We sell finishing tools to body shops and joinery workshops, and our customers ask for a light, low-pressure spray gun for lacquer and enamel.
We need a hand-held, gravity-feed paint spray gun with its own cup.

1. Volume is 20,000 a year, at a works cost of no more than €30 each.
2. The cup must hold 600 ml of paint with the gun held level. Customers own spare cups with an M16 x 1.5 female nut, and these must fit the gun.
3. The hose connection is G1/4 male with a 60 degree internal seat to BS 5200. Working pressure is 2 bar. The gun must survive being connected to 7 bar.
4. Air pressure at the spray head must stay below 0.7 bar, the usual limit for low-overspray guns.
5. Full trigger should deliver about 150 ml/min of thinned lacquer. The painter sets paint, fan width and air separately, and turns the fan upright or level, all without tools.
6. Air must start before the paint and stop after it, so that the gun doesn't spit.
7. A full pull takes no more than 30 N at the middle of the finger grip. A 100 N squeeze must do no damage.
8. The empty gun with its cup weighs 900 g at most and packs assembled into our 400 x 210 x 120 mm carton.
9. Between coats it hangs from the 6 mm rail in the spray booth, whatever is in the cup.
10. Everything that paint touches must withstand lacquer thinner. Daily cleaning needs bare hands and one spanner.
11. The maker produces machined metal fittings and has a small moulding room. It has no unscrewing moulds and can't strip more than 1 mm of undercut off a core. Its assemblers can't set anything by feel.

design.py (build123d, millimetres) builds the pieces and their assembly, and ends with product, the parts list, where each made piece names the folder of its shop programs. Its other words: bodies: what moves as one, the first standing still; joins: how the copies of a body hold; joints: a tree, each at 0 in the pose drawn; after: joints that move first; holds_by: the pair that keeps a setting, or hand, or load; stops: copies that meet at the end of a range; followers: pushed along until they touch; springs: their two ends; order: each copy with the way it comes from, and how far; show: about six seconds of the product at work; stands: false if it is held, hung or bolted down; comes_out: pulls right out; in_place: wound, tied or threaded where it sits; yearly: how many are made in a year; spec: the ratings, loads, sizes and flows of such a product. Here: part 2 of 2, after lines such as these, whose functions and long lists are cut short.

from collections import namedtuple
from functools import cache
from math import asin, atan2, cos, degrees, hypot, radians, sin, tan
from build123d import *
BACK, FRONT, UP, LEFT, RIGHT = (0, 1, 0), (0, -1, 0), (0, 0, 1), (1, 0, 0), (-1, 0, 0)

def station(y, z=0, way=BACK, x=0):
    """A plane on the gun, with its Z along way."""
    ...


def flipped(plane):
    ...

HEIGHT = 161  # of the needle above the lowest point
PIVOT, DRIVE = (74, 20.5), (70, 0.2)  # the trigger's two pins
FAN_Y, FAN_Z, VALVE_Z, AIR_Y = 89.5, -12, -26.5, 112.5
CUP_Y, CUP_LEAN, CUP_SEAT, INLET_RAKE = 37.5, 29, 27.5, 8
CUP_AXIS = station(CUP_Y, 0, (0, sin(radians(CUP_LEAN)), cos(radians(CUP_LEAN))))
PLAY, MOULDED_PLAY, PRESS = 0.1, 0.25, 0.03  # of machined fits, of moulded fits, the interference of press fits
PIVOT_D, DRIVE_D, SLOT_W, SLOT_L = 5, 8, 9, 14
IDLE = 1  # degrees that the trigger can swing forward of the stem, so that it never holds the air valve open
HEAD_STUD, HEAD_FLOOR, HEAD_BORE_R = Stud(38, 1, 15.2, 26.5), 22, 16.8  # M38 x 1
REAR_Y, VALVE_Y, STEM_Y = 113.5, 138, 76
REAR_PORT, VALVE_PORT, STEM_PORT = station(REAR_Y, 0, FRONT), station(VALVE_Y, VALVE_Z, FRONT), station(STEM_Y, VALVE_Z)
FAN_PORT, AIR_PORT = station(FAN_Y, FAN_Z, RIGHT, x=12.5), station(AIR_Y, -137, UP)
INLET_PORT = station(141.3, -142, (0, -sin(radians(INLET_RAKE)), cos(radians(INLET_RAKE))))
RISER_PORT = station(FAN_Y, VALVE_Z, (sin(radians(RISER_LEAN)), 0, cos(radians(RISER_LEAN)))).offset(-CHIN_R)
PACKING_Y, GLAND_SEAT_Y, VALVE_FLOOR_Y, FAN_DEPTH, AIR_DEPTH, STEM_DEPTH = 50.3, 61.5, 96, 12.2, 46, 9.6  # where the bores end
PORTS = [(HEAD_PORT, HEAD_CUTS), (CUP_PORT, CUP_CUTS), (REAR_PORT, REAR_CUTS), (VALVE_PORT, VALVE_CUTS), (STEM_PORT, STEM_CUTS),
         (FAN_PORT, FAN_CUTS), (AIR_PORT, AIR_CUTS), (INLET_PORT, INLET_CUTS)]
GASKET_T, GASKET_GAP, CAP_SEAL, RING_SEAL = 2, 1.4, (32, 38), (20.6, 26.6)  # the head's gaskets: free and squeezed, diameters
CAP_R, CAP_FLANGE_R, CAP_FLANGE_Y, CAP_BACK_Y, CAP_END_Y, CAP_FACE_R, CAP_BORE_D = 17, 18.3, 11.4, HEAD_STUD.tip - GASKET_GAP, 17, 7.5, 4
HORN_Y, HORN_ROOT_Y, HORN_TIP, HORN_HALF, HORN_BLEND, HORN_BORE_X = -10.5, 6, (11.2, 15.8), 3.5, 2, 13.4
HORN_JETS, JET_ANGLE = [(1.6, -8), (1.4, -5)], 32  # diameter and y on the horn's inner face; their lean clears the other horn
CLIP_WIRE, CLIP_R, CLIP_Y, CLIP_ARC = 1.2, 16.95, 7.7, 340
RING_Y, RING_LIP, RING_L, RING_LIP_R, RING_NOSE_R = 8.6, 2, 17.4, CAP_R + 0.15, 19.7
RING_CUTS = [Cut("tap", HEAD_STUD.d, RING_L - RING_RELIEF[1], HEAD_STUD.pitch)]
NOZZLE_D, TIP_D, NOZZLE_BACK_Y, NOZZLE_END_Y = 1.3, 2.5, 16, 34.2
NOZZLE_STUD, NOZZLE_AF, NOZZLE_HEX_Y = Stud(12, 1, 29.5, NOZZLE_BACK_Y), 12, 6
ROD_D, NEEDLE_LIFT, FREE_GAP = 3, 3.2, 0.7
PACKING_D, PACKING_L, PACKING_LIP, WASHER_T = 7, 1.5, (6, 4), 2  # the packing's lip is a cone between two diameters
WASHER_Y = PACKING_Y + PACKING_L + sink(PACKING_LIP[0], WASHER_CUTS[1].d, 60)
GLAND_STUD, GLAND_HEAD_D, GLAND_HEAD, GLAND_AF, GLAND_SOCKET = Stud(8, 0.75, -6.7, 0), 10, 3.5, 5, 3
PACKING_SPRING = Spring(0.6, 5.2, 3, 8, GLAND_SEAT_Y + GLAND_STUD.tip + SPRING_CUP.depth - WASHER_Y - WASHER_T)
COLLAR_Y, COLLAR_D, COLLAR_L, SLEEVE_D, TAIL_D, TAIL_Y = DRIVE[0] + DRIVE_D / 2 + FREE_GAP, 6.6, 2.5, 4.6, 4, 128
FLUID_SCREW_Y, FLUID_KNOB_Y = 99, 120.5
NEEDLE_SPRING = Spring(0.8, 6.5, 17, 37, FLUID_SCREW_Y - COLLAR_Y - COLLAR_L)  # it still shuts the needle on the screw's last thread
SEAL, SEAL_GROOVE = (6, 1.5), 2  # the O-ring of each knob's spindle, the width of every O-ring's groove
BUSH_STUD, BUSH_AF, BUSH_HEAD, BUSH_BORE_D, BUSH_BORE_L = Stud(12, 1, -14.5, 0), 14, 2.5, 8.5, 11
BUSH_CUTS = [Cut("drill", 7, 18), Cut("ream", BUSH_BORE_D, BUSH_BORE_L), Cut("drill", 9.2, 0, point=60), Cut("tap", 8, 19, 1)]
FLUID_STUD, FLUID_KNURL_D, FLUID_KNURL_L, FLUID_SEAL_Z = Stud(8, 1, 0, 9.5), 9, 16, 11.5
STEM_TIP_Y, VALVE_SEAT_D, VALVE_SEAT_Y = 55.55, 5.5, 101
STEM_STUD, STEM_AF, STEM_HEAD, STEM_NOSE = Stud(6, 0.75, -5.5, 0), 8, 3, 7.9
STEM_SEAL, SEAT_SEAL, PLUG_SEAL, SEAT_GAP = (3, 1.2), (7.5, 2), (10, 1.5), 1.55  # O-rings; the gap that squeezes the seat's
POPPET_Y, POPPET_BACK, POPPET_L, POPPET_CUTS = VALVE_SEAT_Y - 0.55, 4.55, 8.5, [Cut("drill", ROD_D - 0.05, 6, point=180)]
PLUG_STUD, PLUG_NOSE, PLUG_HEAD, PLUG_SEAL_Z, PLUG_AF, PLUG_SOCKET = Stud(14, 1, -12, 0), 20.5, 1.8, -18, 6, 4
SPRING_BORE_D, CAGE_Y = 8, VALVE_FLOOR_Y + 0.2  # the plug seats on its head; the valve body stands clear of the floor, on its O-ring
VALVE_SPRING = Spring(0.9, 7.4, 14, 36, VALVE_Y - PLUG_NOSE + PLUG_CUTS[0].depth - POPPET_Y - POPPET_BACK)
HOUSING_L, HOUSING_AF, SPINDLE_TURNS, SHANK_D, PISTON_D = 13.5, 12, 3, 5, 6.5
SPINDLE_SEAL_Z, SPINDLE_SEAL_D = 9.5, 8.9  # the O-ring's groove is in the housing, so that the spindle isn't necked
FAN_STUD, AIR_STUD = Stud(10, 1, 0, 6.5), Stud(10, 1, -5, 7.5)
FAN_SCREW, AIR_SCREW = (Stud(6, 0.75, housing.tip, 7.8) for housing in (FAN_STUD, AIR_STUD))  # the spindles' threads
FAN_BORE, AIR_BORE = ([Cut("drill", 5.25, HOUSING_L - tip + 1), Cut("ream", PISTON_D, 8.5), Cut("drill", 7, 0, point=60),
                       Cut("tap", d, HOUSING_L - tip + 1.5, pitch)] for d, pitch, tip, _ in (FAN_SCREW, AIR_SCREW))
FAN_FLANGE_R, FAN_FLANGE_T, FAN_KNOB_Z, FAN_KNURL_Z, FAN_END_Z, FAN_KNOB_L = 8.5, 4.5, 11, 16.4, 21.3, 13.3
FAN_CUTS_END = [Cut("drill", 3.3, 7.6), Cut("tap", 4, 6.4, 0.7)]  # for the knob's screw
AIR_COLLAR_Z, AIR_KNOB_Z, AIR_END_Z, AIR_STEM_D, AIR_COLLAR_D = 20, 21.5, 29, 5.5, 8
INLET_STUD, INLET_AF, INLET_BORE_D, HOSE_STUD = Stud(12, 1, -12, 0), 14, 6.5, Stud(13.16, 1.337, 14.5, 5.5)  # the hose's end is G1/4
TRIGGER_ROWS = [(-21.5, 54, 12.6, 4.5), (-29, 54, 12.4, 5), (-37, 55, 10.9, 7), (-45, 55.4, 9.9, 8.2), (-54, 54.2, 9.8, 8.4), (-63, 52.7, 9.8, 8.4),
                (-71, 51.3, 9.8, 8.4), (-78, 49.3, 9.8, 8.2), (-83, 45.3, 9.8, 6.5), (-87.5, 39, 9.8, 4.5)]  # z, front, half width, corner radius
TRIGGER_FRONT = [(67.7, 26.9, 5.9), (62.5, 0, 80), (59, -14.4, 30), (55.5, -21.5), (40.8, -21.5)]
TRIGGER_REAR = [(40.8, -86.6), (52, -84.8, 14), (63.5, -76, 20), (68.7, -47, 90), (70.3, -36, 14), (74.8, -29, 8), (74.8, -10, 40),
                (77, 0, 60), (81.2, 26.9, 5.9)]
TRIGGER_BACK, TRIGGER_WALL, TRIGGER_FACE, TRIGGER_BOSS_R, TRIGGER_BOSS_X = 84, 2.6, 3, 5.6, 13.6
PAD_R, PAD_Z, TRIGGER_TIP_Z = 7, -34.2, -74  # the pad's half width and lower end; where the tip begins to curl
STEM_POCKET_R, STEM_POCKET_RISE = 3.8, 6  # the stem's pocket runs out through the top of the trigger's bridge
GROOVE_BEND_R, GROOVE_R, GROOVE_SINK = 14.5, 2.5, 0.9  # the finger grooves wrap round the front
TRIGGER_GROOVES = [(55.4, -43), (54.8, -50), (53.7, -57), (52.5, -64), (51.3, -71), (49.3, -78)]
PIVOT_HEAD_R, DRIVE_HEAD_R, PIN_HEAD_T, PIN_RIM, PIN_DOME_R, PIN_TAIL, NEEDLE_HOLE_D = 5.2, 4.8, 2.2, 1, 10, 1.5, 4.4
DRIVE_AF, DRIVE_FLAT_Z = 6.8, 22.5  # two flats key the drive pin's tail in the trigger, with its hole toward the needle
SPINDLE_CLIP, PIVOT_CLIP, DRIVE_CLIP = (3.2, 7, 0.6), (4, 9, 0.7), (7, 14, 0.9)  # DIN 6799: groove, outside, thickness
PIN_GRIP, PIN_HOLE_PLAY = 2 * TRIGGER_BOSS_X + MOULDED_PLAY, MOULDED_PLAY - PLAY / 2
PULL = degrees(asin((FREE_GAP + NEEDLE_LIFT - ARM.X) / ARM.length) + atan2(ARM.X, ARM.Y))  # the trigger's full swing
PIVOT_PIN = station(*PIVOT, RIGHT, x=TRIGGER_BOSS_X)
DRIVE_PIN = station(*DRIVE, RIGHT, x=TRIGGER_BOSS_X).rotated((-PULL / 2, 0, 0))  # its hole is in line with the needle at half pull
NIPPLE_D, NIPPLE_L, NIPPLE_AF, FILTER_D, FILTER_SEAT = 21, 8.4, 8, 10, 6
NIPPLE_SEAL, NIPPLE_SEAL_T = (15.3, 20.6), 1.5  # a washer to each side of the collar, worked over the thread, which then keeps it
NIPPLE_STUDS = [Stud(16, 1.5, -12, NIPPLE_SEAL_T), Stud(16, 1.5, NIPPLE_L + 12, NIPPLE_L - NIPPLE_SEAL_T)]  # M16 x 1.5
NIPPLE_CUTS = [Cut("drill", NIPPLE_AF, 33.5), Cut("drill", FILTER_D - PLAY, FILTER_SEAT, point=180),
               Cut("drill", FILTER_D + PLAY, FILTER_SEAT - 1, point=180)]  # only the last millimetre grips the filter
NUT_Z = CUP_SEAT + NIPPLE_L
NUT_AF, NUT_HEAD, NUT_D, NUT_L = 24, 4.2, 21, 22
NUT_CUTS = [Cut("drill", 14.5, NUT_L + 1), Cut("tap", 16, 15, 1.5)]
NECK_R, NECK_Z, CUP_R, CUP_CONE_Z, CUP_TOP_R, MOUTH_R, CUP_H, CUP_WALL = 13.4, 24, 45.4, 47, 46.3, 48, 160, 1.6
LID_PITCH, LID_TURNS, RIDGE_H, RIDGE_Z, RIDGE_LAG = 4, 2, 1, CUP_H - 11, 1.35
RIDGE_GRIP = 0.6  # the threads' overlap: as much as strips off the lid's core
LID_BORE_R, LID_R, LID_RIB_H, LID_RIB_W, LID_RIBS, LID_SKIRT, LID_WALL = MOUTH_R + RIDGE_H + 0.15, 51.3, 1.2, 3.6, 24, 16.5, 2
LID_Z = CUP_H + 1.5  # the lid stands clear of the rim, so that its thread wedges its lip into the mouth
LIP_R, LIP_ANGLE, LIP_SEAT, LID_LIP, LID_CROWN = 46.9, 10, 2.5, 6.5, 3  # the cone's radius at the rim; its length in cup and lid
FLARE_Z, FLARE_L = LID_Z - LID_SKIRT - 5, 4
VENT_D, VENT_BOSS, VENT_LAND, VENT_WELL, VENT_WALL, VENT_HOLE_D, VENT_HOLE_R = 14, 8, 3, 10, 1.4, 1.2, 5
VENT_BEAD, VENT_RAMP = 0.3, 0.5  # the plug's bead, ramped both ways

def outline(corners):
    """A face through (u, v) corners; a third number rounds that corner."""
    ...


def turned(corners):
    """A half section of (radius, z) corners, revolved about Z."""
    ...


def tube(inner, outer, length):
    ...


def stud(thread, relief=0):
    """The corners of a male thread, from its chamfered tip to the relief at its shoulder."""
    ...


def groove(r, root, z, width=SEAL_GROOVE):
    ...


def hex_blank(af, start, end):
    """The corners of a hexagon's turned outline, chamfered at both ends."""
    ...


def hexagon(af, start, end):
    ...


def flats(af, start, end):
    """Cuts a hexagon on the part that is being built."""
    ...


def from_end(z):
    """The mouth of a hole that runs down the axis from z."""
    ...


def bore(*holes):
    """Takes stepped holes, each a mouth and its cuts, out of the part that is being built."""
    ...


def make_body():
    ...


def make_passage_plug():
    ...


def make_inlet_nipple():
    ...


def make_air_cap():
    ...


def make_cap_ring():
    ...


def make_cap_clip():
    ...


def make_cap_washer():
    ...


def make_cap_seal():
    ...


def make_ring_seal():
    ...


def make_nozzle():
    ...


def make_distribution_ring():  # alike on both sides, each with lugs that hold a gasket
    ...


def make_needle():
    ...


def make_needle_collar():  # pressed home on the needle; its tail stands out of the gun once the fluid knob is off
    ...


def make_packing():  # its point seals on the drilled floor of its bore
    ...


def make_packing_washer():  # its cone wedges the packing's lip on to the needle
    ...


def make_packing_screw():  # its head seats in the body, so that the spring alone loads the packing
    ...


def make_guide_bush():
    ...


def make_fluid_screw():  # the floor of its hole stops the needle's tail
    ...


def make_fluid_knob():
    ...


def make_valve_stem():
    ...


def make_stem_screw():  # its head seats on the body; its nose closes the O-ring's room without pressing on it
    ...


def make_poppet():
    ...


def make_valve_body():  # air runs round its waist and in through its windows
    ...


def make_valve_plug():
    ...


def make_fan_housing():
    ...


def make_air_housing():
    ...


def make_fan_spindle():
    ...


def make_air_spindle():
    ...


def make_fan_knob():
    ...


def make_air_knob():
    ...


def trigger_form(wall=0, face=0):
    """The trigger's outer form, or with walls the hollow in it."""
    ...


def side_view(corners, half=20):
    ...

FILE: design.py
def drive_flats(af):
    with BuildPart() as flats:
        with BuildSketch(Plane.XY.offset(DRIVE_FLAT_Z)):
            Rectangle(2 * DRIVE_D, 2 * DRIVE_D)
            Rectangle(2 * DRIVE_D, af, mode=Mode.SUBTRACT)
        extrude(amount=PIN_GRIP)
    return flats.part

def stem_pocket():
    """Open upward, since the stem's tip climbs its floor as the trigger swings."""
    with BuildPart() as pocket:
        with BuildSketch(station(STEM_TIP_Y - 0.05, VALVE_Z + STEM_POCKET_RISE / 2)):
            SlotCenterToCenter(STEM_POCKET_RISE, 2 * STEM_POCKET_R, rotation=90)
        extrude(amount=4, taper=-8)
    return pocket.part


def make_trigger():
    top, front = TRIGGER_ROWS[0][:2]
    with BuildPart() as trigger:
        add(trigger_form())
        add(side_view([*TRIGGER_FRONT, *TRIGGER_REAR]), mode=Mode.INTERSECT)
        with BuildSketch(Plane.XZ.offset(-front - 2)):  # the pad in front of the valve stem
            add(outline([(-PAD_R, top - 0.2, 1), (PAD_R, top - 0.2, 1), (PAD_R, PAD_Z, PAD_R - 0.3), (-PAD_R, PAD_Z, PAD_R - 0.3)]))
        extrude(amount=4, taper=8)
        with Locations((0, front - 3.6, VALVE_Z)):
            Sphere(2.6, mode=Mode.SUBTRACT)
        for y, z in TRIGGER_GROOVES:
            hoop = Pos(0, y + GROOVE_SINK + GROOVE_BEND_R - GROOVE_R, z) * Torus(GROOVE_BEND_R, GROOVE_R, mode=Mode.PRIVATE)
            add(hoop & Pos(0, y, z) * Box(30, 16, 8, mode=Mode.PRIVATE), mode=Mode.SUBTRACT)
        with BuildSketch(Plane.YZ):
            with Locations(PIVOT, DRIVE):
                Circle(TRIGGER_BOSS_R)
        extrude(amount=TRIGGER_BOSS_X, both=True)
        add(trigger_form(TRIGGER_WALL, TRIGGER_FACE), mode=Mode.SUBTRACT)
        add(stem_pocket(), mode=Mode.SUBTRACT)
        with Locations(PIVOT_PIN):
            Hole((PIVOT_D + PIN_HOLE_PLAY) / 2)
        add(DRIVE_PIN * (tube(0, DRIVE_D + PIN_HOLE_PLAY, PIN_GRIP) - drive_flats(DRIVE_AF + PIN_HOLE_PLAY)), mode=Mode.SUBTRACT)
    return trigger.part


def pin_profile(d, head_r, clip):
    r, width = (d - PLAY / 2) / 2, clip[2] + 0.05
    end = PIN_GRIP + width + PIN_TAIL
    return [(0, -PIN_HEAD_T), (head_r / 2, -PIN_HEAD_T, PIN_DOME_R), (head_r, -PIN_RIM), (head_r, 0), (r, 0),
            *groove(r, clip[0] / 2, PIN_GRIP + width / 2, width), (r, end), (0, end)]


def make_pivot_pin():
    return turned(pin_profile(PIVOT_D, PIVOT_HEAD_R, PIVOT_CLIP))


def make_drive_pin():
    with BuildPart() as pin:
        add(turned(pin_profile(DRIVE_D, DRIVE_HEAD_R, DRIVE_CLIP)))
        add(drive_flats(DRIVE_AF), mode=Mode.SUBTRACT)
        with Locations(Plane.YZ.shift_origin((0, 0, TRIGGER_BOSS_X))):
            Hole(NEEDLE_HOLE_D / 2)  # the needle passes here
    return pin.part

# Cup
def make_fluid_nipple():
    (low, high), step, hole, t = NIPPLE_STUDS, (NIPPLE_SEAL[0] - PLAY) / 2, NIPPLE_AF / 2, NIPPLE_SEAL_T
    lower = [*stud(low)[:-1], (stud(low)[-1][0], t - 0.6), (step, t - 0.6), (step, t), (NIPPLE_D / 2, t)]  # the step centres the washer
    with BuildPart() as nipple:
        add(turned([(hole, low.tip), *lower, *[(r, NIPPLE_L - z) for r, z in lower[::-1]], (hole, high.tip)]))
        bore((from_end(high.tip), NIPPLE_CUTS))
        add(hexagon(NIPPLE_AF, low.tip, high.tip), mode=Mode.SUBTRACT)  # for a key
    return nipple.part


def make_nipple_seal():
    return tube(*NIPPLE_SEAL, NIPPLE_SEAL_T)


NUT_SHANK = [(NUT_D / 2, NUT_HEAD), *groove(NUT_D / 2, NUT_D / 2 - 0.8, NUT_L - 4), (NUT_D / 2, NUT_L)]  # the groove keys it in the neck


def make_cup_nut():
    with BuildPart() as nut:
        add(turned([(0, 0), *hex_blank(NUT_AF, 0, NUT_HEAD)[:2], (0.6 * NUT_AF, NUT_HEAD), *NUT_SHANK, (0, NUT_L)]))
        flats(NUT_AF, 0, NUT_HEAD)
        bore((Plane.XY, NUT_CUTS))
    return nut.part


def ridge(root, crest, z):
    """A coarse thread that stands out from the radius root to the radius crest."""
    under = root + (0.3 if root > crest else -0.3)
    with BuildPart() as turn:
        with BuildSketch(Plane.XZ):
            Polygon((under, z - 1.3), (crest + 0.05, z - 0.4), (crest - 0.05, z + 0.4), (under, z + 1.3), align=None)
        sweep(path=Edge.make_helix(LID_PITCH, LID_PITCH / 2, root, (0, 0, z)), is_frenet=True)
    return [Pos(0, 0, i * LID_PITCH / 2) * Rot(0, 0, 180 * i) * turn.part for i in range(2 * LID_TURNS)]


def lip_r(z):
    """The radius of the cone on which the lid seals, z above the rim."""
    return LIP_R + z * tan(radians(LIP_ANGLE))

CUP_OUTSIDE = [(NECK_R - 0.3, NUT_HEAD), (NECK_R, NECK_Z, 2), (CUP_R, CUP_CONE_Z, 11), (CUP_TOP_R, FLARE_Z, 4),
               (MOUTH_R, FLARE_Z + FLARE_L), (MOUTH_R, CUP_H)]
CUP_INSIDE = [(LIP_R, CUP_H), (lip_r(-LIP_SEAT), CUP_H - LIP_SEAT), (MOUTH_R - CUP_WALL - 0.1, FLARE_Z + FLARE_L + 0.3),
              (CUP_TOP_R - CUP_WALL, FLARE_Z + 0.3), (CUP_R - CUP_WALL, CUP_CONE_Z + 0.8, 9.4), (NUT_D / 2 - 0.3, NECK_Z + 1.2, 2),
              (NUT_D / 2 - 0.5, NUT_L)]  # thickest at the neck


def make_cup():
    with BuildPart() as cup:
        add(turned([*CUP_OUTSIDE, *CUP_INSIDE, *NUT_SHANK[::-1]]))
        add(ridge(MOUTH_R, MOUTH_R + RIDGE_H, RIDGE_Z))
    return cup.part


def make_lid():
    """Its origin lies on its underside. The well in its middle catches the paint that gets through the vent hole."""
    vent, boss, floor = VENT_D / 2, VENT_D / 2 + VENT_WALL, VENT_BOSS - VENT_WELL
    root, tip = (lip_r(LID_Z - CUP_H - depth) + PRESS for depth in (0, LID_LIP))
    skirt = [(LID_BORE_R, 0), (LID_BORE_R + 0.25, -LID_SKIRT), (LID_R + 0.15, -LID_SKIRT), (LID_R - 0.15, LID_WALL, 1.5), (tip - 1, LID_WALL)]
    well = [(boss + 0.2, LID_WALL + LID_CROWN), (boss, VENT_BOSS), (vent, VENT_BOSS), (vent, VENT_BOSS - VENT_LAND),
            (vent + VENT_BEAD, VENT_BOSS - VENT_LAND - VENT_RAMP), (vent - 0.2, floor), (0, floor), (0, floor - VENT_WALL),
            (boss - 0.2, floor - VENT_WALL), (boss + 0.2, LID_CROWN)]
    lip = [(tip - 1, 0), (tip - 0.8, -LID_LIP), (tip, -LID_LIP), (root, 0)]
    with BuildPart() as lid:
        add(turned([*skirt, *well, *lip]))
        with Locations((0, VENT_HOLE_R, floor)):
            Hole(VENT_HOLE_D / 2)
        with BuildSketch(Plane.XY.offset(-LID_SKIRT)):
            with PolarLocations(LID_R, LID_RIBS):
                RectangleRounded(2 * LID_RIB_H, LID_RIB_W, 0.9)
        extrude(amount=LID_SKIRT, taper=1)
        add(ridge(LID_BORE_R + PLAY, MOUTH_R + RIDGE_H - RIDGE_GRIP, RIDGE_Z - LID_Z - RIDGE_LAG))
    return lid.part


def make_vent_plug():  # a drip stop: its tube ends in the middle of the lid's well; it pulls out by its flange for cleaning
    r, hole, end, wall = (VENT_D + PLAY / 2) / 2, VENT_HOLE_D / 2, -VENT_WELL / 2, 1.1
    return turned([(hole, end), (hole + wall - 0.1, end), (hole + wall, 0), (r - wall - 0.1, 0), (r - wall, end), (r - 0.2, end),
                   (VENT_D / 2 + VENT_BEAD, -VENT_LAND - VENT_RAMP), (r, -VENT_LAND), (r, 0), (r + 3, 0), (r + 3, wall), (hole + 0.1, wall)])


# Springs and bought parts
def make_spring(spring):
    return tube(spring.outer - 2 * spring.wire, spring.outer, spring.fitted)


def make_o_ring(inner, cord):
    with BuildPart() as ring:
        Torus((inner + cord) / 2, cord / 2)
    return ring.part


def make_e_clip(groove_d, outer, thickness):
    with BuildPart() as clip:
        add(tube(groove_d, outer, thickness))
        Box(outer, 0.85 * groove_d, 4, align=(Align.MIN, Align.CENTER, Align.CENTER), mode=Mode.SUBTRACT)
    return clip.part


def make_knob_screw():
    with BuildPart() as screw:
        add(turned([(0, 0), (3.75, 0), (3.75, -0.45), (2, -2.2), (2, -8), (0, -8)]))
        with BuildSketch():
            Rectangle(4.4, 1)
            Rectangle(1, 4.4)
        extrude(amount=-1.8, taper=8, mode=Mode.SUBTRACT)
    return screw.part


def make_filter():  # its mesh is left out
    r = FILTER_D / 2
    with BuildPart() as basket:
        add(turned([(r - 1, 0), (r, 0), (r, FILTER_SEAT + 1), (r - 1, 32), (0, 32), (0, 31), (r - 2, 31), (r - 1, FILTER_SEAT + 1)]))
        with Locations((0, 0, 19)):
            with PolarLocations(r, 4):
                Box(2 * r - 2, 3, 21, mode=Mode.SUBTRACT)
    return basket.part


# Places
FAN, AIR = flipped(FAN_PORT).offset(-FAN_STUD.shoulder), flipped(AIR_PORT).offset(-AIR_STUD.shoulder)
BAFFLE_Y = (NOZZLE_BACK_Y + HEAD_FLOOR) / 2


def place(plane, along=0, turn=0):
    return Pos(0, 0, HEIGHT) * Location(plane) * Location((0, 0, along), (0, 0, turn))


if __name__ == "__main__":
    needle_axis, valve_axis = station(0), station(0, VALVE_Z)
    seal, spindle_clip, nipple_seal = make_o_ring(*SEAL), make_e_clip(*SPINDLE_CLIP), make_nipple_seal()
    assembly = Compound(children=[
        place(Plane.XY) * make_body(),  # Body-1
        place(RISER_PORT, 0.1) * make_passage_plug(),  # Passage plug-1
        place(flipped(INLET_PORT)) * make_inlet_nipple(),  # Inlet nipple-1
        place(needle_axis) * make_air_cap(),  # Air cap-1
        place(needle_axis, RING_Y) * make_cap_ring(),  # Cap ring-1
        place(needle_axis, CLIP_Y, 270 - CLIP_ARC / 2) * make_cap_clip(),  # Cap clip-1
        place(needle_axis, RING_Y + RING_LIP) * make_cap_washer(),  # Cap washer-1
        place(needle_axis, CAP_BACK_Y) * make_cap_seal(),  # Cap seal-1
        place(needle_axis) * make_nozzle(),  # Nozzle-1
        place(needle_axis, BAFFLE_Y) * make_distribution_ring(),  # Distribution ring-1
        *[place(needle_axis, y) * make_ring_seal() for y in (NOZZLE_BACK_Y + GASKET_GAP - GASKET_T, HEAD_FLOOR - GASKET_GAP)],  # Ring seal
        place(needle_axis) * make_needle(),  # Needle-1
        place(needle_axis, COLLAR_Y) * make_needle_collar(),  # Needle collar-1
        place(needle_axis, PACKING_Y) * make_packing(),  # Packing-1
        place(needle_axis, WASHER_Y) * make_packing_washer(),  # Packing washer-1
        place(needle_axis, WASHER_Y + WASHER_T) * make_spring(PACKING_SPRING),  # Packing spring-1
        place(needle_axis, GLAND_SEAT_Y) * make_packing_screw(),  # Packing screw-1
        place(needle_axis, COLLAR_Y + COLLAR_L) * make_spring(NEEDLE_SPRING),  # Needle spring-1
        place(needle_axis, REAR_Y) * make_guide_bush(),  # Guide bush-1
        place(needle_axis, FLUID_SCREW_Y) * make_fluid_screw(),  # Fluid screw-1
        place(needle_axis, FLUID_SCREW_Y + FLUID_SEAL_Z) * seal,  # Spindle seal-1
        place(needle_axis, FLUID_KNOB_Y) * make_fluid_knob(),  # Fluid knob-1
        place(valve_axis, STEM_TIP_Y) * make_valve_stem(),  # Valve stem-1
        place(valve_axis, POPPET_Y) * make_poppet(),  # Poppet-1
        place(STEM_PORT, (STEM_NOSE + STEM_DEPTH) / 2) * make_o_ring(*STEM_SEAL),  # Stem seal-1
        place(flipped(STEM_PORT)) * make_stem_screw(),  # Stem screw-1
        place(valve_axis, CAGE_Y, 90) * make_valve_body(),  # Valve body-1
        place(valve_axis, VALVE_FLOOR_Y + SEAT_GAP / 2) * make_o_ring(*SEAT_SEAL),  # Seat seal-1
        place(valve_axis, POPPET_Y + POPPET_BACK) * make_spring(VALVE_SPRING),  # Valve spring-1
        place(valve_axis, VALVE_Y) * make_valve_plug(),  # Valve plug-1
        place(valve_axis, VALVE_Y + PLUG_SEAL_Z) * make_o_ring(*PLUG_SEAL),  # Plug seal-1
        place(FAN) * make_fan_housing(),  # Fan housing-1
        place(FAN) * make_fan_spindle(),  # Fan spindle-1
        place(FAN, SPINDLE_SEAL_Z) * seal,  # Spindle seal-2
        place(FAN, -SPINDLE_CLIP[2]) * spindle_clip,  # Spindle clip-1
        place(FAN, FAN_KNOB_Z) * make_fan_knob(),  # Fan knob-1
        place(FAN, FAN_KNOB_Z + FAN_KNOB_L) * make_knob_screw(),  # Knob screw-1
        place(AIR) * make_air_housing(),  # Air housing-1
        place(AIR) * make_air_spindle(),  # Air spindle-1
        place(AIR, SPINDLE_SEAL_Z) * seal,  # Spindle seal-3
        place(AIR, AIR_STUD.tip - SPINDLE_CLIP[2]) * spindle_clip,  # Spindle clip-2
        place(AIR, AIR_KNOB_Z) * make_air_knob(),  # Air knob-1
        place(Plane.XY) * make_trigger(),  # Trigger-1
        place(PIVOT_PIN) * make_pivot_pin(),  # Pivot pin-1
        place(PIVOT_PIN, PIN_GRIP) * make_e_clip(*PIVOT_CLIP),  # Pivot clip-1
        place(DRIVE_PIN) * make_drive_pin(),  # Drive pin-1
        place(DRIVE_PIN, PIN_GRIP) * make_e_clip(*DRIVE_CLIP),  # Drive clip-1
        place(CUP_AXIS, CUP_SEAT) * make_fluid_nipple(),  # Fluid nipple-1
        *[place(CUP_AXIS, z) * nipple_seal for z in (CUP_SEAT, NUT_Z - NIPPLE_SEAL_T)],  # Nipple seal
        place(CUP_AXIS, CUP_SEAT + NIPPLE_STUDS[1].tip - FILTER_SEAT) * make_filter(),  # Paint filter-1
        place(CUP_AXIS, NUT_Z) * make_cup_nut(),  # Cup nut-1
        place(CUP_AXIS, NUT_Z) * make_cup(),  # Cup-1
        place(CUP_AXIS, NUT_Z + LID_Z) * make_lid(),  # Lid-1
        place(CUP_AXIS, NUT_Z + LID_Z + VENT_BOSS) * make_vent_plug(),  # Vent plug-1
    ])


def at(y, z=0, x=0):
    return [x, y, z + HEIGHT]


def point(plane, along=0):
    return list(place(plane, along).position)


def male(*studs):
    return [{"male": True, "d": s.d, "pitch": s.pitch, "from": [0, 0, s.tip], "to": [0, 0, stud(s)[2][1]]} for s in studs]


def female(mouth, cuts, length=99):
    """The tapped stretches of a stepped hole: each begins where the wider cuts end."""
    starts = {tap: max([0] + [c.depth for c in cuts if c.d >= tap.d and c != tap]) for tap in cuts if tap.tool == "tap"}
    return [{"male": False, "d": tap.d, "pitch": tap.pitch, "from": list(mouth.offset(start).origin),
             "to": list(mouth.offset(min(tap.depth, length)).origin)} for tap, start in starts.items()]


def made(name, material, finish, threads=(), **words):
    return {name: {"folder": name.lower().replace(" ", "_"), "material": material, "finish": finish, "threads": list(threads), **words}}


def put(copy, way, travel, **words):
    return {"put": [copy], "from": list(way), "travel": travel, **words}


def group(name, first, *steps):
    return {"group": name, "steps": [{"put": [first]}, *steps]}


def cartridge(name, way, clip_way, number, *first):
    housing = group(f"{name} housing", f"{name} housing-1", put(f"Spindle seal-{number + 1}", way, 8))
    return [housing, group(name, f"{name} spindle-1", *first, put(f"@{name} housing", -Vector(way), 60), put(f"Spindle clip-{number}", clip_way, 10))]


BRASS, STAINLESS, NYLON, DOWN, CUP_UP = "brass C360", "stainless steel 303", "PA6-GF30", (0, 0, -1), CUP_AXIS.z_dir
STEM_LIFT = (PIVOT[1] - VALVE_Z) * tan(radians(PULL)) - (PIVOT[0] - STEM_TIP_Y) * (1 / cos(radians(PULL)) - 1)
# Five turns past full stroke the fluid screw leaves its thread, its spring still pressing; the rest of its range draws it from the bush
FLUID_SHUT, FLUID_OUT = (360 * mm / FLUID_STUD.pitch for mm in (-NEEDLE_LIFT, REAR_Y + BUSH_HEAD - FLUID_SCREW_Y))
HOSE_MOUTH, TIP_GAP, HORN_MOUTH = point(INLET_PORT, 1 - HOSE_STUD.tip), at(0.5, (CAP_BORE_D + TIP_D) / 4), at(HORN_JETS[0][1], x=HORN_BORE_X)
LOCKED = ["Inlet nipple", "Fluid nipple", "Fan housing", "Air housing"]  # threads sealed and locked with anaerobic adhesive
product = {
    "name": "Gravity-feed spray gun", "yearly": 20000, "stands": False,
    "pieces": {
        **made("Body", "aluminium 6061-T6", "aluminium", [{**male(HEAD_STUD)[0], "from": [0, HEAD_STUD.tip, 0], "to": [0, stud(HEAD_STUD)[2][1], 0]},
                                                          *[thread for port in PORTS for thread in female(*port)]]),
        **made("Passage plug", "aluminium 6061-T6", "aluminium"),
        **made("Inlet nipple", BRASS, "nickel", male(INLET_STUD, HOSE_STUD)),
        **made("Air cap", "brass CW617N", "nickel"),
        **made("Cap ring", "aluminium 6061-T6", "black anodise", female(from_end(RING_L), RING_CUTS)),
        **made("Cap clip", "phosphor bronze", "bronze", flexible=True),
        **made("Cap washer", "PTFE", "white plastic"),
        **made("Cap seal", "foam", "white plastic"),  # both gaskets are dense, closed-cell polyethylene, which bears thinners
        **made("Ring seal", "foam", "white plastic"),
        **made("Nozzle", STAINLESS, "stainless steel", male(NOZZLE_STUD)),
        **made("Distribution ring", "acetal (POM)", "black plastic"),
        **made("Needle", STAINLESS, "stainless steel"),
        **made("Needle collar", STAINLESS, "stainless steel"),
        **made("Packing", "PTFE", "white plastic"),
        **made("Packing washer", BRASS, "brass"),
        **made("Packing screw", BRASS, "brass", male(GLAND_STUD)),
        **made("Packing spring", "stainless steel 304", "stainless steel"),
        **made("Needle spring", "stainless steel 304", "stainless steel"),
        **made("Valve spring", "stainless steel 304", "stainless steel"),
        **made("Guide bush", BRASS, "nickel", male(BUSH_STUD) + female(from_end(BUSH_HEAD), BUSH_CUTS, BUSH_HEAD - BUSH_STUD.tip)),
        **made("Fluid screw", BRASS, "brass", male(FLUID_STUD)),
        **made("Fluid knob", NYLON, "black plastic"),
        **made("Valve stem", STAINLESS, "stainless steel"),
        **made("Stem screw", BRASS, "brass", male(STEM_STUD)),
        **made("Poppet", "acetal (POM)", "white plastic"),
        **made("Valve body", BRASS, "brass"),

        **made("Valve plug", BRASS, "nickel", male(PLUG_STUD)),
        **made("Fan housing", BRASS, "brass", male(FAN_STUD) + female(from_end(HOUSING_L), FAN_BORE, HOUSING_L)),
        **made("Fan spindle", BRASS, "brass", male(FAN_SCREW) + female(from_end(FAN_END_Z), FAN_CUTS_END)),
        **made("Fan knob", NYLON, "black plastic"),
        **made("Air housing", BRASS, "nickel", male(AIR_STUD) + female(from_end(HOUSING_L), AIR_BORE, HOUSING_L - AIR_STUD.tip)),
        **made("Air spindle", "aluminium 6061-T6", "black anodise", male(AIR_SCREW)),
        **made("Air knob", NYLON, "black plastic"),
        **made("Trigger", NYLON, "black plastic"),
        **made("Pivot pin", "stainless steel 304", "stainless steel"),
        **made("Drive pin", "stainless steel 304", "stainless steel"),
        **made("Fluid nipple", BRASS, "nickel", male(*NIPPLE_STUDS)),
        **made("Nipple seal", "LDPE", "black plastic"),
        **made("Cup nut", BRASS, "nickel", female(Plane.XY, NUT_CUTS)),
        **made("Cup", "PP", "#e9e7e4 plastic"),  # cup and lid are translucent
        **made("Lid", "PP", "#efede8 plastic"),
        **made("Vent plug", "HDPE", "white plastic"),
        "Spindle seal": {"bought": "ORING 6x1.5", "material": "rubber FKM"},  # the O-rings meet only air
        "Stem seal": {"bought": "ORING 3x1.2", "material": "rubber FKM"},
        "Seat seal": {"bought": "ORING 7.5x2", "material": "rubber FKM"},

        "Plug seal": {"bought": "ORING 10x1.5", "material": "rubber FKM"},
        "Spindle clip": {"bought": "DIN6799 3.2", "finish": "stainless steel"},
        "Pivot clip": {"bought": "DIN6799 4", "finish": "stainless steel"},
        "Drive clip": {"bought": "DIN6799 7", "finish": "stainless steel"},
        "Knob screw": {"bought": "countersunk cross-recess screw M4x8, DIN 965", "material": "stainless steel 304", "finish": "stainless steel",
                       "grams": 1, "threads": [{"male": True, "d": 4, "pitch": 0.7, "from": [0, 0, -2.2], "to": [0, 0, -8]}]},
        "Paint filter": {"bought": "push-in nylon paint filter 10 x 32", "material": "PA6", "finish": "white plastic", "grams": 0.7}},
    "bodies": {"frame": ["Body-1"], "trigger": ["Trigger-1", "Drive pin-1", "Drive clip-1"], "needle": ["Needle-1", "Needle collar-1"],
               "stem": ["Valve stem-1", "Poppet-1"], "fluid knob": ["Fluid screw-1", "Spindle seal-1", "Fluid knob-1"],
               "fan knob": ["Fan spindle-1", "Spindle clip-1", "Fan knob-1", "Knob screw-1"],
               "air knob": ["Air spindle-1", "Spindle clip-2", "Air knob-1"],
               "ring": ["Cap ring-1"], "cap": ["Air cap-1", "Cap clip-1", "Cap washer-1", "Cap seal-1"],
               "cup": ["Cup nut-1", "Cup-1"], "lid": ["Lid-1", "Vent plug-1"]},
    "joins": [["Passage plug-1", "Body-1", "press"], ["Needle collar-1", "Needle-1", "press"], ["Poppet-1", "Valve stem-1", "press"],
              ["Fluid knob-1", "Fluid screw-1", "overmould"], ["Fan knob-1", "Fan spindle-1", "press"], ["Air knob-1", "Air spindle-1", "overmould"],
              ["Cap clip-1", "Air cap-1", "snap"], ["Cup-1", "Cup nut-1", "overmould"], ["Paint filter-1", "Fluid nipple-1", "press"],
              ["Nipple seal-1", "Fluid nipple-1", "snap"], ["Nipple seal-2", "Fluid nipple-1", "snap"],
              ["Vent plug-1", "Lid-1", "snap"], ["Knob screw-1", "Fan spindle-1", "glue"],  # thread locker
              *[[f"{name}-1", "Body-1", "glue"] for name in LOCKED]],
    "joints": [
        # the first three ranges end on the fluid screw; backed out, it lets the trigger go a degree further, to the body
        {"name": "trigger", "type": "hinge", "on": "frame", "moves": "trigger", "at": at(*PIVOT), "axis": LEFT, "range": [-IDLE, PULL],
         "holds_by": "hand"},
        {"name": "needle", "type": "slide", "on": "frame", "moves": "needle", "at": at(PACKING_Y), "axis": BACK, "range": [0, NEEDLE_LIFT]},
        {"name": "air valve", "type": "slide", "on": "frame", "moves": "stem", "at": at(STEM_Y, VALVE_Z), "axis": BACK, "range": [0, STEM_LIFT]},
        {"name": "fluid", "type": "screw", "on": "frame", "moves": "fluid knob", "at": at(REAR_Y), "axis": BACK, "pitch": FLUID_STUD.pitch,
         "range": [FLUID_SHUT, FLUID_OUT], "comes_out": True, "holds_by": ["Spindle seal-1", "Guide bush-1"]},
        {"name": "fan", "type": "screw", "on": "frame", "moves": "fan knob", "at": point(FAN), "axis": RIGHT, "pitch": FAN_SCREW.pitch,
         "range": [0, 360 * SPINDLE_TURNS], "holds_by": ["Spindle seal-2", "Fan spindle-1"]},
        {"name": "air", "type": "screw", "on": "frame", "moves": "air knob", "at": point(AIR), "axis": UP, "pitch": AIR_SCREW.pitch,
         "range": [0, 360 * SPINDLE_TURNS], "holds_by": ["Spindle seal-3", "Air spindle-1"]},
        {"name": "ring", "type": "screw", "on": "frame", "moves": "ring", "at": at(RING_Y), "axis": FRONT, "pitch": HEAD_STUD.pitch,
         "range": [0, 360 * (RING_Y + RING_L - HEAD_STUD.tip) / HEAD_STUD.pitch], "comes_out": True},
        {"name": "cap", "type": "hinge", "on": "ring", "moves": "cap", "at": at(CAP_FLANGE_Y), "axis": BACK, "after": {"ring": 90},
         "holds_by": ["Cap ring-1", "Cap washer-1"]},  # it comes off with the ring, but turns on the nozzle's cone and is clamped there
        {"name": "cup", "type": "screw", "on": "frame", "moves": "cup", "at": point(CUP_AXIS, NUT_Z), "axis": CUP_UP, "pitch": NIPPLE_STUDS[1].pitch,
         "range": [0, 360 * (NIPPLE_STUDS[1].tip - NIPPLE_L) / NIPPLE_STUDS[1].pitch], "comes_out": True},
        {"name": "lid", "type": "screw", "on": "cup", "moves": "lid", "at": point(CUP_AXIS, NUT_Z + CUP_H), "axis": CUP_UP, "pitch": LID_PITCH,
         "range": [0, 360 * (LID_TURNS + 1)], "comes_out": True}],
    "followers": [{"joint": "needle", "between": ["Needle collar-1", "Drive pin-1"], "toward": -1},
                  {"joint": "air valve", "between": ["Valve stem-1", "Trigger-1"], "toward": -1}],
    "stops": [{"joint": "trigger", "at": -IDLE, "between": ["Drive pin-1", "Body-1"]},
              {"joint": "air valve", "at": 0, "between": ["Poppet-1", "Valve body-1"]},
              {"joint": "needle", "at": 0, "between": ["Needle-1", "Nozzle-1"]},
              {"joint": "needle", "at": NEEDLE_LIFT, "between": ["Needle collar-1", "Fluid screw-1"]},
              {"joint": "fluid", "at": FLUID_SHUT, "between": ["Fluid screw-1", "Needle collar-1"]},
              {"joint": "fan", "at": 0, "between": ["Spindle clip-1", "Fan housing-1"]},
              {"joint": "fan", "at": 360 * SPINDLE_TURNS, "between": ["Fan spindle-1", "Body-1"]},
              {"joint": "air", "at": 0, "between": ["Spindle clip-2", "Air housing-1"]},
              {"joint": "air", "at": 360 * SPINDLE_TURNS, "between": ["Air spindle-1", "Body-1"]}],
    "springs": [{"copy": "Packing spring-1", "from": ["frame", at(WASHER_Y + WASHER_T)], "to": ["frame", at(WASHER_Y + WASHER_T + PACKING_SPRING.fitted)]},
                {"copy": "Needle spring-1", "from": ["needle", at(COLLAR_Y + COLLAR_L)], "to": ["fluid knob", at(FLUID_SCREW_Y)]},
                {"copy": "Valve spring-1", "from": ["stem", at(POPPET_Y + POPPET_BACK, VALVE_Z)],
                 "to": ["frame", at(POPPET_Y + POPPET_BACK + VALVE_SPRING.fitted, VALVE_Z)]}],
    "order": [  # air knob, fluid knob and cup are moulded on their inserts, not pushed on
        {"put": ["Body-1"]}, put("Passage plug-1", -RISER_PORT.z_dir, 8), put("Inlet nipple-1", -INLET_PORT.z_dir, 16),
        group("nipple", "Fluid nipple-1", put("Nipple seal-1", -CUP_UP, 15), put("Nipple seal-2", CUP_UP, 15)), put("@nipple", CUP_UP, 25),
        put("Packing-1", BACK, 70), put("Packing washer-1", BACK, 70), put("Packing spring-1", BACK, 70), put("Packing screw-1", BACK, 70),
        put("Stem seal-1", FRONT, 76), put("Stem screw-1", FRONT, 70),
        group("seat", "Valve body-1", put("Seat seal-1", FRONT, 5)), put("@seat", BACK, 55),
        group("stem", "Valve stem-1", put("Poppet-1", BACK, 10)), put("@stem", BACK, 95), put("Valve spring-1", BACK, 45),
        group("plug", "Valve plug-1", put("Plug seal-1", FRONT, 6)), put("@plug", BACK, 30),
        *cartridge("Fan", LEFT, BACK, 1), put("@Fan", LEFT, 20), put("Fan knob-1", LEFT, 15), put("Knob screw-1", LEFT, 12),
        *cartridge("Air", DOWN, LEFT, 2, put("Air knob-1", DOWN, 15)), put("@Air", DOWN, 50),
        {"put": ["Trigger-1"], "path": [[0, -3, -3], [0, 0, -55]]}, put("Pivot pin-1", LEFT, 35), put("Pivot clip-1", BACK, 10),
        put("Drive pin-1", LEFT, 35), put("Drive clip-1", BACK, 14),
        group("baffle", "Distribution ring-1", put("Ring seal-1", FRONT, 4), put("Ring seal-2", BACK, 4)), put("@baffle", FRONT, 12),
        put("Nozzle-1", FRONT, 25),
        group("cap", "Air cap-1", put("Cap washer-1", FRONT, 25), put("Cap ring-1", FRONT, 40), {"put": ["Cap clip-1"], "in_place": "opened"},
              put("Cap seal-1", BACK, 15)), put("@cap", FRONT, 30),
        put("Guide bush-1", BACK, 30),
        group("needle", "Needle-1", put("Needle collar-1", BACK, 10)), put("@needle", BACK, 120), put("Needle spring-1", BACK, 55),
        group("fluid", "Fluid screw-1", put("Fluid knob-1", BACK, 18), put("Spindle seal-1", FRONT, 14)), put("@fluid", BACK, 32),
        put("Paint filter-1", CUP_UP, 10),
        group("cup", "Cup nut-1", put("Cup-1", CUP_UP, 25)), put("@cup", CUP_UP, 50),
        put("Lid-1", CUP_UP, 18, lead=LID_PITCH, at=point(CUP_AXIS)), put("Vent plug-1", CUP_UP, 8)],
    "spec": {"grams": 815, "mates": [["Inlet nipple-1", "G1/4"], ["Fluid nipple-1", "M16x1.5"]],
             "loads": [{"joint": "trigger", "newtons": 100}, {"in": "Body-1", "bar": 7}],
             "work": [{"drive": "trigger", "by": "finger", "out": "needle", "travel": NEEDLE_LIFT}],
             "flows": [*[{"of": "air", "bar": 2, "in": HOSE_MOUTH, "out": mouth, "open": {"trigger": PULL}, "shut": {"trigger": 0}}
                         for mouth in (TIP_GAP, HORN_MOUTH)],  # air also leaves by the other horn and the face holes
                       {"of": "air", "bar": 2, "in": HOSE_MOUTH, "out": TIP_GAP, "open": {"trigger": PULL},
                        "shut": {"trigger": PULL, "air": 360 * SPINDLE_TURNS}},
                       {"of": "paint", "bar": 0.02, "in": point(CUP_AXIS, NUT_Z + CUP_CONE_Z), "out": at(0.3),
                        "open": {"trigger": PULL}, "shut": {"trigger": 0}}]},
    "show": [{"move": {"fan": 360, "air": 180}, "seconds": 1},
             {"move": {"trigger": 2}, "seconds": 0.7}, {"move": {"trigger": PULL}, "seconds": 1},
             {"move": {"trigger": 0}, "seconds": 0.8}, {"move": {"fluid": -360, "fan": 0, "air": 0}, "seconds": 1},
             {"move": {"trigger": 7}, "seconds": 0.8}, {"move": {"trigger": 0}, "seconds": 0.7}],
}
